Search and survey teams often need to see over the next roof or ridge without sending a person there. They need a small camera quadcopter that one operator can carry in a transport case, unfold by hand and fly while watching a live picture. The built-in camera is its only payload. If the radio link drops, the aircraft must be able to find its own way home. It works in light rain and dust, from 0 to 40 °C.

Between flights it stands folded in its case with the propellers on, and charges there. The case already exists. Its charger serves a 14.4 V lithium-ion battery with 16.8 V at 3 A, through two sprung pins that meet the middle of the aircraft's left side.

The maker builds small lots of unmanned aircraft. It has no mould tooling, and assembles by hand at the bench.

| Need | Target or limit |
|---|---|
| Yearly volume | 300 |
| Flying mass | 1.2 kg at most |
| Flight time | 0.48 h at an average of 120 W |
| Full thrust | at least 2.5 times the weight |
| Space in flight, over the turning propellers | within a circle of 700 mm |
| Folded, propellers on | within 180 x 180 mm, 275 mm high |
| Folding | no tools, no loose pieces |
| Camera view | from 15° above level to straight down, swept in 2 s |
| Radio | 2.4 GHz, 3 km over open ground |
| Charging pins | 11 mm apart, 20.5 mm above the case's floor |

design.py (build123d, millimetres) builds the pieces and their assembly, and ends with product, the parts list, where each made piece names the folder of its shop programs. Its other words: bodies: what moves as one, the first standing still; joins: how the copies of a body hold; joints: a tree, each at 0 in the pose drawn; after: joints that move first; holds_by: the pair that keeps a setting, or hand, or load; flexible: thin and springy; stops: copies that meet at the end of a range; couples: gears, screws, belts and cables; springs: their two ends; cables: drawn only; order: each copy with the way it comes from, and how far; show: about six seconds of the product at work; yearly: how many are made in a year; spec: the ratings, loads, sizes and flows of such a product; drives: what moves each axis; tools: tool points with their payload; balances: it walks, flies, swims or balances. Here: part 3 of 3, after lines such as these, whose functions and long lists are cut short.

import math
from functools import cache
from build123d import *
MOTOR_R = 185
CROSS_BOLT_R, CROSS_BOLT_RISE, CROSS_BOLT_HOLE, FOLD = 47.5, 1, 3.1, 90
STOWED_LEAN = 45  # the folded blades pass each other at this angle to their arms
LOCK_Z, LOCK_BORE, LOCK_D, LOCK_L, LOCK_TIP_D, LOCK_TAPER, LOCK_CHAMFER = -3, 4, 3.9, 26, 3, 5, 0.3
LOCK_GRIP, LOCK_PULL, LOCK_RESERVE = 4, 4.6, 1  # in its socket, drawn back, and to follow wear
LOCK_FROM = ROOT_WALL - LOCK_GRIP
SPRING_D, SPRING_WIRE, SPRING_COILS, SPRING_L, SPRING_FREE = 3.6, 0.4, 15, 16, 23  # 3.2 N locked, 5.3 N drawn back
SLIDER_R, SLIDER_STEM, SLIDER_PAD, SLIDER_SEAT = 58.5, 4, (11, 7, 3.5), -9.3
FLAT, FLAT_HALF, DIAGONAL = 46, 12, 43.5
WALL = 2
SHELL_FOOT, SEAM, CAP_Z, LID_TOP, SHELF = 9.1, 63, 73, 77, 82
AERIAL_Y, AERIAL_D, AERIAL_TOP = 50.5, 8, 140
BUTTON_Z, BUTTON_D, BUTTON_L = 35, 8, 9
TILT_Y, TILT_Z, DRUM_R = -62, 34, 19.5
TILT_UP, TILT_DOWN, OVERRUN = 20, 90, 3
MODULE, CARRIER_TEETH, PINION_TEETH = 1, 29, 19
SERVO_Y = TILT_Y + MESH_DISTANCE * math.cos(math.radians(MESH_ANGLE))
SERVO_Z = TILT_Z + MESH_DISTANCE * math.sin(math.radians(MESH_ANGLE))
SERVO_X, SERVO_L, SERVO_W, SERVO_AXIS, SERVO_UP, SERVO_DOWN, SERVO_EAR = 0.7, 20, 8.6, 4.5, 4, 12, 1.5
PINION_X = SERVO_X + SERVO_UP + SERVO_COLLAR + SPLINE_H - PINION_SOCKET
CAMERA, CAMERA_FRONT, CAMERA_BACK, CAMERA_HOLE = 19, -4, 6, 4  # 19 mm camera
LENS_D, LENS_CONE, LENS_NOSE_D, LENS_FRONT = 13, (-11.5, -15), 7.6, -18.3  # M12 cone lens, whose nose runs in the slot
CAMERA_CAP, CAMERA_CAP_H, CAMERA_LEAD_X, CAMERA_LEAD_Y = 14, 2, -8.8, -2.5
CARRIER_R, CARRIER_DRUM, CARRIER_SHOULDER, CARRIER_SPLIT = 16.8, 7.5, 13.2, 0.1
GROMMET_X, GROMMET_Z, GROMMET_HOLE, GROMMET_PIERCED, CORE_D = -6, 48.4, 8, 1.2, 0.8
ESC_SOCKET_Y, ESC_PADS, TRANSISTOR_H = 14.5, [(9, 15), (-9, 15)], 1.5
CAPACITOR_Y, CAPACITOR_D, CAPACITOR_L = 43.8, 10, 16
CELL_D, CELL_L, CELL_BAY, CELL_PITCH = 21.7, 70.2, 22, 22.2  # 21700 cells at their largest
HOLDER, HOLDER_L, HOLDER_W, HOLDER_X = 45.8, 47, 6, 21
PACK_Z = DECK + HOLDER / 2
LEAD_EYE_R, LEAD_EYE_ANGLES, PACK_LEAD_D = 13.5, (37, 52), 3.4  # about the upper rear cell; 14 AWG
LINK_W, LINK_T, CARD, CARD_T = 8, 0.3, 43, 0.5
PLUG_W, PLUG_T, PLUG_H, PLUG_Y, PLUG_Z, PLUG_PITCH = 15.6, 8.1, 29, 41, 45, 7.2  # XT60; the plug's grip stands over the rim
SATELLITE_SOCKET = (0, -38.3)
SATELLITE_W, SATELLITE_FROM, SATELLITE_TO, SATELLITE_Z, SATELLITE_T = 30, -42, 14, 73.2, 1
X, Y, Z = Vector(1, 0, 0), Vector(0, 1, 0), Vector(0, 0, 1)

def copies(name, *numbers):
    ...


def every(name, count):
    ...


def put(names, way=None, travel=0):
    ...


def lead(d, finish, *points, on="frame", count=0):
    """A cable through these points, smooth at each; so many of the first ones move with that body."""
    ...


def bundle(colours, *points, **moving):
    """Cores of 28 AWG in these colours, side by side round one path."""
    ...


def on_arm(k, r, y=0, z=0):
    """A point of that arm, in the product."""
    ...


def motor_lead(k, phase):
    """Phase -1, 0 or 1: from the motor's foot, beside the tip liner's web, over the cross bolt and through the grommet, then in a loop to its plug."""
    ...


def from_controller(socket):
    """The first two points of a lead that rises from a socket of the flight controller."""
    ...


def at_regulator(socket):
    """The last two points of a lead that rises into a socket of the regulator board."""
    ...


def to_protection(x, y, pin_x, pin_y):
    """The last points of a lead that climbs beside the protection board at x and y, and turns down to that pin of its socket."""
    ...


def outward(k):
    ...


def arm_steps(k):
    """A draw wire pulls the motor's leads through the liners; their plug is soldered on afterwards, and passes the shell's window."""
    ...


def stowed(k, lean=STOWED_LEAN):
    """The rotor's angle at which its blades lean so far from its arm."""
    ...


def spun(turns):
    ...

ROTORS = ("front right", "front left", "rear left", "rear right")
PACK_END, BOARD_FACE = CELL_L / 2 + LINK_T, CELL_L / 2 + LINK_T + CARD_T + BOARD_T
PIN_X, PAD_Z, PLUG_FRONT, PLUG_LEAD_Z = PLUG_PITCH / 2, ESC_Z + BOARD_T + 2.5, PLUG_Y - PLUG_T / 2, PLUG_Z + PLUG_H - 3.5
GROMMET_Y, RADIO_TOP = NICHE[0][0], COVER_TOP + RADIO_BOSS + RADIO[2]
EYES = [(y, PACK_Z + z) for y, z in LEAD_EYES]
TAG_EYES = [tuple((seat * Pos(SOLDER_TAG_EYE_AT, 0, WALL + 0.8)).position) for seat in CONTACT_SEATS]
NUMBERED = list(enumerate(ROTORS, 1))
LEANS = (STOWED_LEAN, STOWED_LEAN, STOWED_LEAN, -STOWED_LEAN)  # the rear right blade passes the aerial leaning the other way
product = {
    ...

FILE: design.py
    "joints": [
        *[{"name": f"{name} fold", "type": "hinge", "on": "frame", "moves": f"{name} arm", "at": on_arm(k, CROSS_BOLT_R, 0, CROSS_BOLT_RISE), "axis": list(outward(k).cross(Z)),
           "range": [0, FOLD], "after": {f"{name} lock": LOCK_PULL, name: stowed(k, LEANS[k - 1])}, "holds_by": [f"Lock pin-{k}", "Shell-1"]} for k, name in NUMBERED],
        *[{"name": f"{name} lock", "type": "slide", "on": f"{name} arm", "moves": f"{name} pin", "at": on_arm(k, SLIDER_R, 0, LOCK_Z), "axis": list(outward(k)),
           "range": [0, LOCK_PULL]} for k, name in NUMBERED],
        *[{"name": name, "type": "hinge", "on": f"{name} arm", "moves": f"{name} rotor", "at": on_arm(k, MOTOR_R), "axis": [0, 0, 1]} for k, name in NUMBERED],
        {"name": "camera tilt", "type": "hinge", "on": "frame", "moves": "camera", "at": [0, TILT_Y, TILT_Z], "axis": [1, 0, 0], "range": [-TILT_UP, TILT_DOWN]},
        {"name": "servo", "type": "hinge", "on": "frame", "moves": "pinion", "at": [PINION_X, SERVO_Y, SERVO_Z], "axis": [1, 0, 0]},
    ],
    "stops": [{"joint": f"{name} {joint}", "at": at, "between": [f"{piece}-{k}", other]} for k, name in NUMBERED for joint, at, piece, other in (
        ("fold", 0, "Root liner", "Shell-1"), ("fold", FOLD, "Arm tube", "Lid-1"), ("lock", 0, "Lock pin", "Shell-1"), ("lock", LOCK_PULL, "Lock slider", f"Root liner-{k}"))],
    "springs": [{"copy": f"Lock spring-{k}", "from": [f"{name} pin", on_arm(k, LOCK_FROM + LOCK_L, 0, LOCK_Z)],
                 "to": [f"{name} arm", on_arm(k, LOCK_FROM + LOCK_L + SPRING_L, 0, LOCK_Z)]} for k, name in NUMBERED],
    "couples": [{"follows": "servo", "drive": "camera tilt", "ratio": -CARRIER_TEETH / PINION_TEETH, "between": ["Pinion-1", "Geared carrier-1"]}],
    "drives": [
        *[{"joint": name, "by": [f"Motor stator-{k}", f"Motor magnets-{k}"], "rated": 0.08, "peak": 0.14, "speed": 48000} for k, name in NUMBERED],
        {"joint": "camera tilt", "by": ["Servo case-1", "Servo output-1"], "rated": 0.05, "peak": 0.15, "speed": 90},
    ],
    "tools": [{"on": "Camera-1", "at": [0, TILT_Y + LENS_FRONT, TILT_Z], "payload_kg": 0}],  # the built-in camera is the only payload
    "balances": True,

    # Rails
    #   14.4 V (12 to 16.8), 55 A peak, 9 A in hover: four 70 A cells > 80 A protection board and its 70 A fuse > XT60 (60 A) > 14 AWG > speed controller and its current sensor
    #   14.4 V, 1 A: speed controller's pads > 28 AWG pair > regulator board, whose three converters each limit their own current
    #   12 V, 0.4 A: first converter > power lead > flight controller > radio
    #   5 V, 0.3 A: second converter > power lead > flight controller (3.3 V there) and satellite board, and nothing outside the capsule
    #   5 V, 0.8 A: third converter > power lead > flight controller > camera, and through a filter the servo
    #   16.8 V, 3 A: the case's charger > two contacts, dead until the charger is sensed > 22 AWG > protection board
    # Drives and sensors
    #   four motors of 15 A: a 30 A channel of the speed controller each, limited to 13.5 A (0.14 N m), an MR30 plug and three 20 AWG leads in the tube; no brake, no encoder
    #   speed controller: four timer outputs and the current signal, by the eight-wire flat lead
    #   servo with its potentiometer: a timer output, by its three-wire lead through the grommet
    #   camera: three-wire lead through the grommet; its video passes over the flight controller to the radio
    #   inertial sensor and barometer: on the flight controller (SPI, I2C); receiver and compass: six-wire lead to the lid (UART, I2C)
    #   cell voltages and thermistor: leads between the cells to the protection board
    #   stop: the button switches the pack off at the protection board; a stop command or a lost signal cuts all four channels
    # JST SH plugs, told apart by their pin counts: speed controller 8, power lead 7, lid 6, radio 5, regulator's input 4; servo and camera 3, with like supply pins
    "cables": [
        *[motor_lead(k, phase) for k, _ in NUMBERED for phase in (-1, 0, 1)],
        # both main leads start behind the protection board's fuse, and pass the holder's eye to the plug
        lead(PACK_LEAD_D, "red rubber", (BOARD_FACE + 1.7, 6, 60), (40.4, 11.6, 67.6), (36.5, 18.1, 70.7), (29.2, 21, 69.9), (HOLDER_X, *EYES[0]), (12.5, 23.2, 68.6), (6.9, 30, 69), (PIN_X, PLUG_FRONT, PLUG_LEAD_Z)),
        lead(PACK_LEAD_D, "black rubber", (BOARD_FACE + 1.7, 0.5, 61), (40.2, 7.5, 69.6), (37.1, 13.8, 72.3), (30.4, 17.8, 72.2), (HOLDER_X, *EYES[1]), (14.7, 19.3, 71.5), (1.8, 29.4, 71.2), (-PIN_X, PLUG_FRONT, PLUG_LEAD_Z)),
        # socket to the speed controller, and its capacitor
        *[lead(PACK_LEAD_D, finish, (math.copysign(PIN_X, x), PLUG_Y, PLUG_Z), (math.copysign(PIN_X, x), PLUG_Y, 33), (x * 0.6, 37.5, 21.5), (x * 0.9, 27, 15.6), (x, y, PAD_Z))
          for (x, y), finish in zip(ESC_PADS, ("red rubber", "black rubber"))],
        lead(1, "red rubber", (CAPACITOR_L / 2, CAPACITOR_Y - 2.5, 12.9), (11, 40.6, 13.6), (13, 36, 14.2), (12.4, 24, 14), (10.8, 17, 13.8)),
        lead(1, "black rubber", (CAPACITOR_L / 2, CAPACITOR_Y + 2.5, 12.9), (10, 44.4, 14.2), (10.6, 41, 15.2), (7.5, 36.8, 14.4), (0, 35.4, 14), (-8.5, 34.5, 14), (-12.2, 29, 14), (-12, 22, 14), (-10.8, 17, 13.8)),
        # balance taps and thermistor, through the room between the cells
        *[lead(1, "white rubber", (-PACK_END + 0.4, y * (CELL_PITCH / 2 - 3.6), PACK_Z), (-31, y * 2.4, PACK_Z), (-25, y * 1.5, PACK_Z), (-20, y * 1.5, PACK_Z), (PACK_END + CARD_T, y * 1.5, PACK_Z)) for y in (-1, 1)],
        lead(1, "white rubber", (PACK_END - 0.4, 0, PACK_Z - CELL_PITCH / 2 + 3.6), (34, 0, PACK_Z - 3), (PACK_END + CARD_T, 0, PACK_Z - 1.8)),
        lead(1.2, "black rubber", (4, 3.2, PACK_Z + 3.2), (14, 0.6, PACK_Z + 1.9), (30, 0, PACK_Z + 1.9), (PACK_END + CARD_T, 0, PACK_Z + 1.9)),
        # charge contacts and button: one harness up the wall, whose plug goes in from above once the pack is seated
        lead(1.4, "black rubber", TAG_EYES[0], (42, -11, 36), (38, -18.4, 43), *to_protection(36.9, -19.4, 39.9, -9)),
        lead(1.4, "red rubber", TAG_EYES[1], (42.2, 8.4, 36), (41.6, 4, 42), (41, -5, 44), (39.5, -13, 45.5), (37.8, -17.8, 49.5), *to_protection(36.8, -17.6, 38.3, -9.2)),
        *bundle(("blue", "white"), (FLAT - 8, -3, BUTTON_Z), (38.6, -8.5, 35.6), (40.4, -12.6, 41), (41, -14.2, 47.5), (39.6, -16.4, 53), *to_protection(38.8, -17.2, 39.9, -11.8)),
        # flight controller to the speed controller, and the regulator's two leads
        lead(1, "white rubber", *from_controller("motors"), (5.2, 16.5, 26.8), (4.6, 20.5, 25.5), (3, 23.5, 19.5), (0.8, 21.5, 14.8), (0, ESC_SOCKET_Y + 2.1, 14.1)),
        *bundle(("red", "black"), (-6, 16.5, 13.4), (-5.4, 21, 14.8), (-4.8, 25.5, 19), (-6, 26.9, 25), *at_regulator("in")),
        lead(1, "red rubber", *from_controller("power"), (-5.6, 16.5, 26.8), (-2, 21.5, 26.6), (3, 25.6, 27), *at_regulator("out")),
        # flight controller to the radio, and the radio to the aerial, with a loop to lift the lid
        lead(1, "blue rubber", *from_controller("radio"), (-14, 7.5, 26.6), (-14.3, 13, 26.4), (-14.5, 19, 25), (-15, 24, 20), (-15.3, 25.5, RADIO_TOP)),
        lead(1.2, "grey rubber", (-14.5, 36, RADIO_TOP), (-13.5, 37.5, 20), (-8, 46, 32), (-7, 48, 50), (-5, 48, 62), (1, 48, 65), (6.5, 49, 59), (7, 50, 44), (2, 52, 38), (-3.5, 53, 44), (-2.5, 52.5, 56),
             (0, AERIAL_Y + 0.3, 67), (0, AERIAL_Y, SHELF - WALL - 8)),
        # flight controller to the lid, with slack to lift it
        *bundle(("red", "black", "yellow", "green", "blue", "white"), *from_controller("satellite"), (13.8, -7.5, 26), (13, -15, 26), (11.5, -22, 28.5), (10, -24.2, 37), (8, -24.2, 52), (8.5, -25.5, 59), (12, -31, 61), (7, -37.3, 61), (-7, -37.3, 61),
                (-10, -30, 61), (0, -29, 62), (0, SATELLITE_SOCKET[1] + 1, 64.5), (*SATELLITE_SOCKET, SATELLITE_Z - SATELLITE_T - 4.3)),
        # servo and camera, through the grommet; the camera's lead has a loop in the hood
        *bundle(("red", "black", "orange"), *from_controller("servo"), (6.8, -16.3, 26.5), (3, -22, 28.5), (-2, -24, 35), (-4, -22.6, 42), (-4.7, -21.8, 46.5), (GROMMET_X + GROMMET_PIERCED, GROMMET_Y + 3.5, GROMMET_Z),
             (GROMMET_X + GROMMET_PIERCED, GROMMET_Y - 2.5, GROMMET_Z), (-4.4, SERVO_Y + 3, 49.6), (-4.2, SERVO_Y, SERVO_Z + SERVO_AXIS)),
        *bundle(("red", "black", "yellow"), *[(CAMERA_LEAD_X, TILT_Y + CAMERA_LEAD_Y, TILT_Z + z) for z in (CAMERA / 2, CARRIER_SHOULDER)], (CAMERA_LEAD_X, TILT_Y + 1, 49.6), (-8.5, -54.5, 54), (-6, -53, 61.5), (1, -53, 63), (4, -53, 57),
             (-1, -50, 52.5), (-6, -45, 52.4), (-7.6, -38, 50.6), (GROMMET_X - GROMMET_PIERCED, GROMMET_Y - 3, GROMMET_Z), (GROMMET_X - GROMMET_PIERCED, GROMMET_Y + 3.5, GROMMET_Z), (-7, -21.8, 46.5), (-7, -22.8, 42), (-6, -24, 34),
             (-3, -21.5, 28), (-0.5, -16.3, 26.5), *from_controller("camera")[::-1], on="camera", count=2),
    ],
    "order": [
        put("Shell-1"),
        put(every("Lid insert", 4) + every("Tray insert", 2) + every("Socket insert", 2), Z, 10), put(every("Cover insert", 8), -Z, 8), put(every("Frame insert", 4), -Y, 8),
        put("Lid gasket-1", Z, 15), put("Cover gasket-1", -Z, 8), put("Grommet-1", -Y, 25),
        put("Power button-1", X, 15), {"put": ["Button nut-1"], "path": [[-12, 0, 0], [0, 0, 35]]},
        put(every("Charge contact", 2), X, 10), *[{"put": every(name, 2), "path": [[-8, 0, 0], [0, 0, -25]]} for name in ("Solder tag", "Contact nut")],
        *[step for k, _ in NUMBERED for step in arm_steps(k)],
        {"group": "camera", "steps": [put("Camera-1"), put("Camera window-1", -Y, 6), put("Plain carrier-1", -X, 20), put("Geared carrier-1", X, 20), put("Wave washer-1", -X, 5)]},
        {"group": "servo", "steps": [put(["Servo case-1", "Servo output-1"]), put("Pinion-1", X, 6), put("Pinion screw-1", X, 8)]},
        {"group": "tilt unit", "steps": [
            put("Tilt frame-1"), put("Chin insert-1", -Z, 8),
            {"put": ["Tilt bush-1"], "path": [[6, 0, 0], [0, -25, 0]]}, {"put": ["Tilt bush-2"], "path": [[-6, 0, 0], [0, -25, 0]]},
            put("@servo", Y, 20), put(every("Servo screw", 2), -X, 25), put("@camera", -Y, 40), put("Pivot screw-1", -X, 12), put("Pivot screw-2", X, 12)]},
        put("@tilt unit", -Y, 25), put(every("Frame screw", 4), -Y, 40),
        # Every lead of the speed controller is soldered on the bench, before the dampers go on; the motors are plugged in while the chassis hangs under the shell
        {"group": "speed controller", "steps": [put("Speed controller-1"), put(every("Motor socket", 4), Z, 8)]},
        {"group": "radio", "steps": [put("Radio-1"), put("Radio pad-1", -Z, 5)]},
        {"group": "chassis", "steps": [
            put("Bottom cover-1"), put(every("Standoff", 4), -Z, 8), put(["Vent membrane-1", "Sink pad-1", "Capacitor-1"], Z, 12), put(every("Landing pad", 4), -Z, 5),
            put("@radio", Z, 12), put(every("Radio screw", 2), -Z, 10), put("@speed controller", Z, 12), put(every("Damper", 4), Z, 15),
            put("Flight controller-1", Z, 10), put(every("Stack screw", 4), Z, 10), put(copies("Motor plug", 1, 4), -X, 8), put(copies("Motor plug", 2, 3), X, 8)]},
        put("@chassis", -Z, 25), put(every("Cover screw", 8), -Z, 15),
        # The XT60 socket rises on its leads ahead of its brackets, and slides back between them
        {"put": ["Battery socket-1"], "path": [[0, 0, 0.5], [0, -12, 0], [0, 0, 25]]}, put(every("Socket screw", 2), Z, 12),
        {"group": "tray", "steps": [
            put("Tray-1"), put(every("Spacer", 2), -Y, 10), put("Regulator board-1", -Y, 10), put(every("Regulator screw", 2), -Y, 10), put(every("Regulator nut", 2), Y, 6)]},
        put("@tray", Z, 40), put(every("Tray screw", 2), Z, 12),
        {"group": "battery", "steps": [
            put("Cell holder-1"), put(every("Cell", 4), X, 60), put("Thermistor-1", X, 45), put("Cell holder-2", X, 25),
            put(copies("Pole ring", 2, 3), -X, 5), put(copies("Pole ring", 1, 4), X, 5), put(every("Cell link", 2), -X, 5), put(["Cell link-3", *every("Cell tab", 2)], X, 5),
            put("End insulator-1", -X, 5), put("End insulator-2", X, 5), put("Protection board-1", X, 5)]},
        put("@battery", Z, 45), put("Battery plug-1", Z, 30),
        {"group": "satellite", "steps": [put("Satellite board-1"), put("Patch aerial-1", Z, 5), put("Patch gasket-1", Z, 8)]},
        {"group": "lid", "steps": [
            put("Lid-1"), put(every("Satellite insert", 4), -Z, 18), put(every("Hood insert", 2), -Y, 10), put(every("Battery pad", 2), -Z, 18),
            {"put": ["@satellite"], "path": [[0, 0, -3.5], [0, 11, 0], [0, 0, -18]]}, put(every("Satellite screw", 4), -Z, 18),
            put("Aerial socket-1", -Z, 32), put("Aerial washer-1", Z, 12), put("Aerial nut-1", Z, 12)]},
        put("@lid", Z, 20), put(every("Lid screw", 4), Z, 25),
        put("Nose cover-1", -Y, 40), put(every("Hood screw", 2), -Y, 25), put("Chin screw-1", -Z, 12),
        put(["Aerial plug-1", "Aerial whip-1"], Z, 10), put(every("Clockwise propeller", 2) + every("Anticlockwise propeller", 2), Z, 15),
    ],
    "show": [
        {"move": spun(1), "seconds": 0.7},
        {"move": {**spun(4), "camera tilt": TILT_DOWN}, "seconds": 1.5, "steady": True},
        {"move": {**spun(7), "camera tilt": -TILT_UP}, "seconds": 1.5, "steady": True},
        {"move": {**{name: spun(8)[name] + stowed(k, LEANS[k - 1]) for k, name in NUMBERED}, "camera tilt": 0}, "seconds": 0.7},
        {"move": {f"{name} lock": LOCK_PULL for name in ROTORS}, "seconds": 0.3},
        {"move": {**{f"{name} fold": FOLD / 2 for name in ROTORS}, "rear right fold": FOLD}, "seconds": 1},
        {"move": {"rear right": spun(8)["rear right"] + stowed(4, LEANS[3]) - 2 * STOWED_LEAN, **{f"{name} lock": 0 for name in ROTORS}}, "seconds": 0.4},
        {"move": {f"{name} fold": FOLD for name in ROTORS}, "seconds": 0.7},
    ],
    "spec": {
        "grams": 1080,
        "volts": 14.4,
        "watts": 120,
        "run_hours": 0.48,
        "loads": [{"on": f"Motor base-{k}", "newtons": 9.7, "way": [0, 0, 1]} for k, _ in NUMBERED],  # full thrust, at the current limit
    },
}
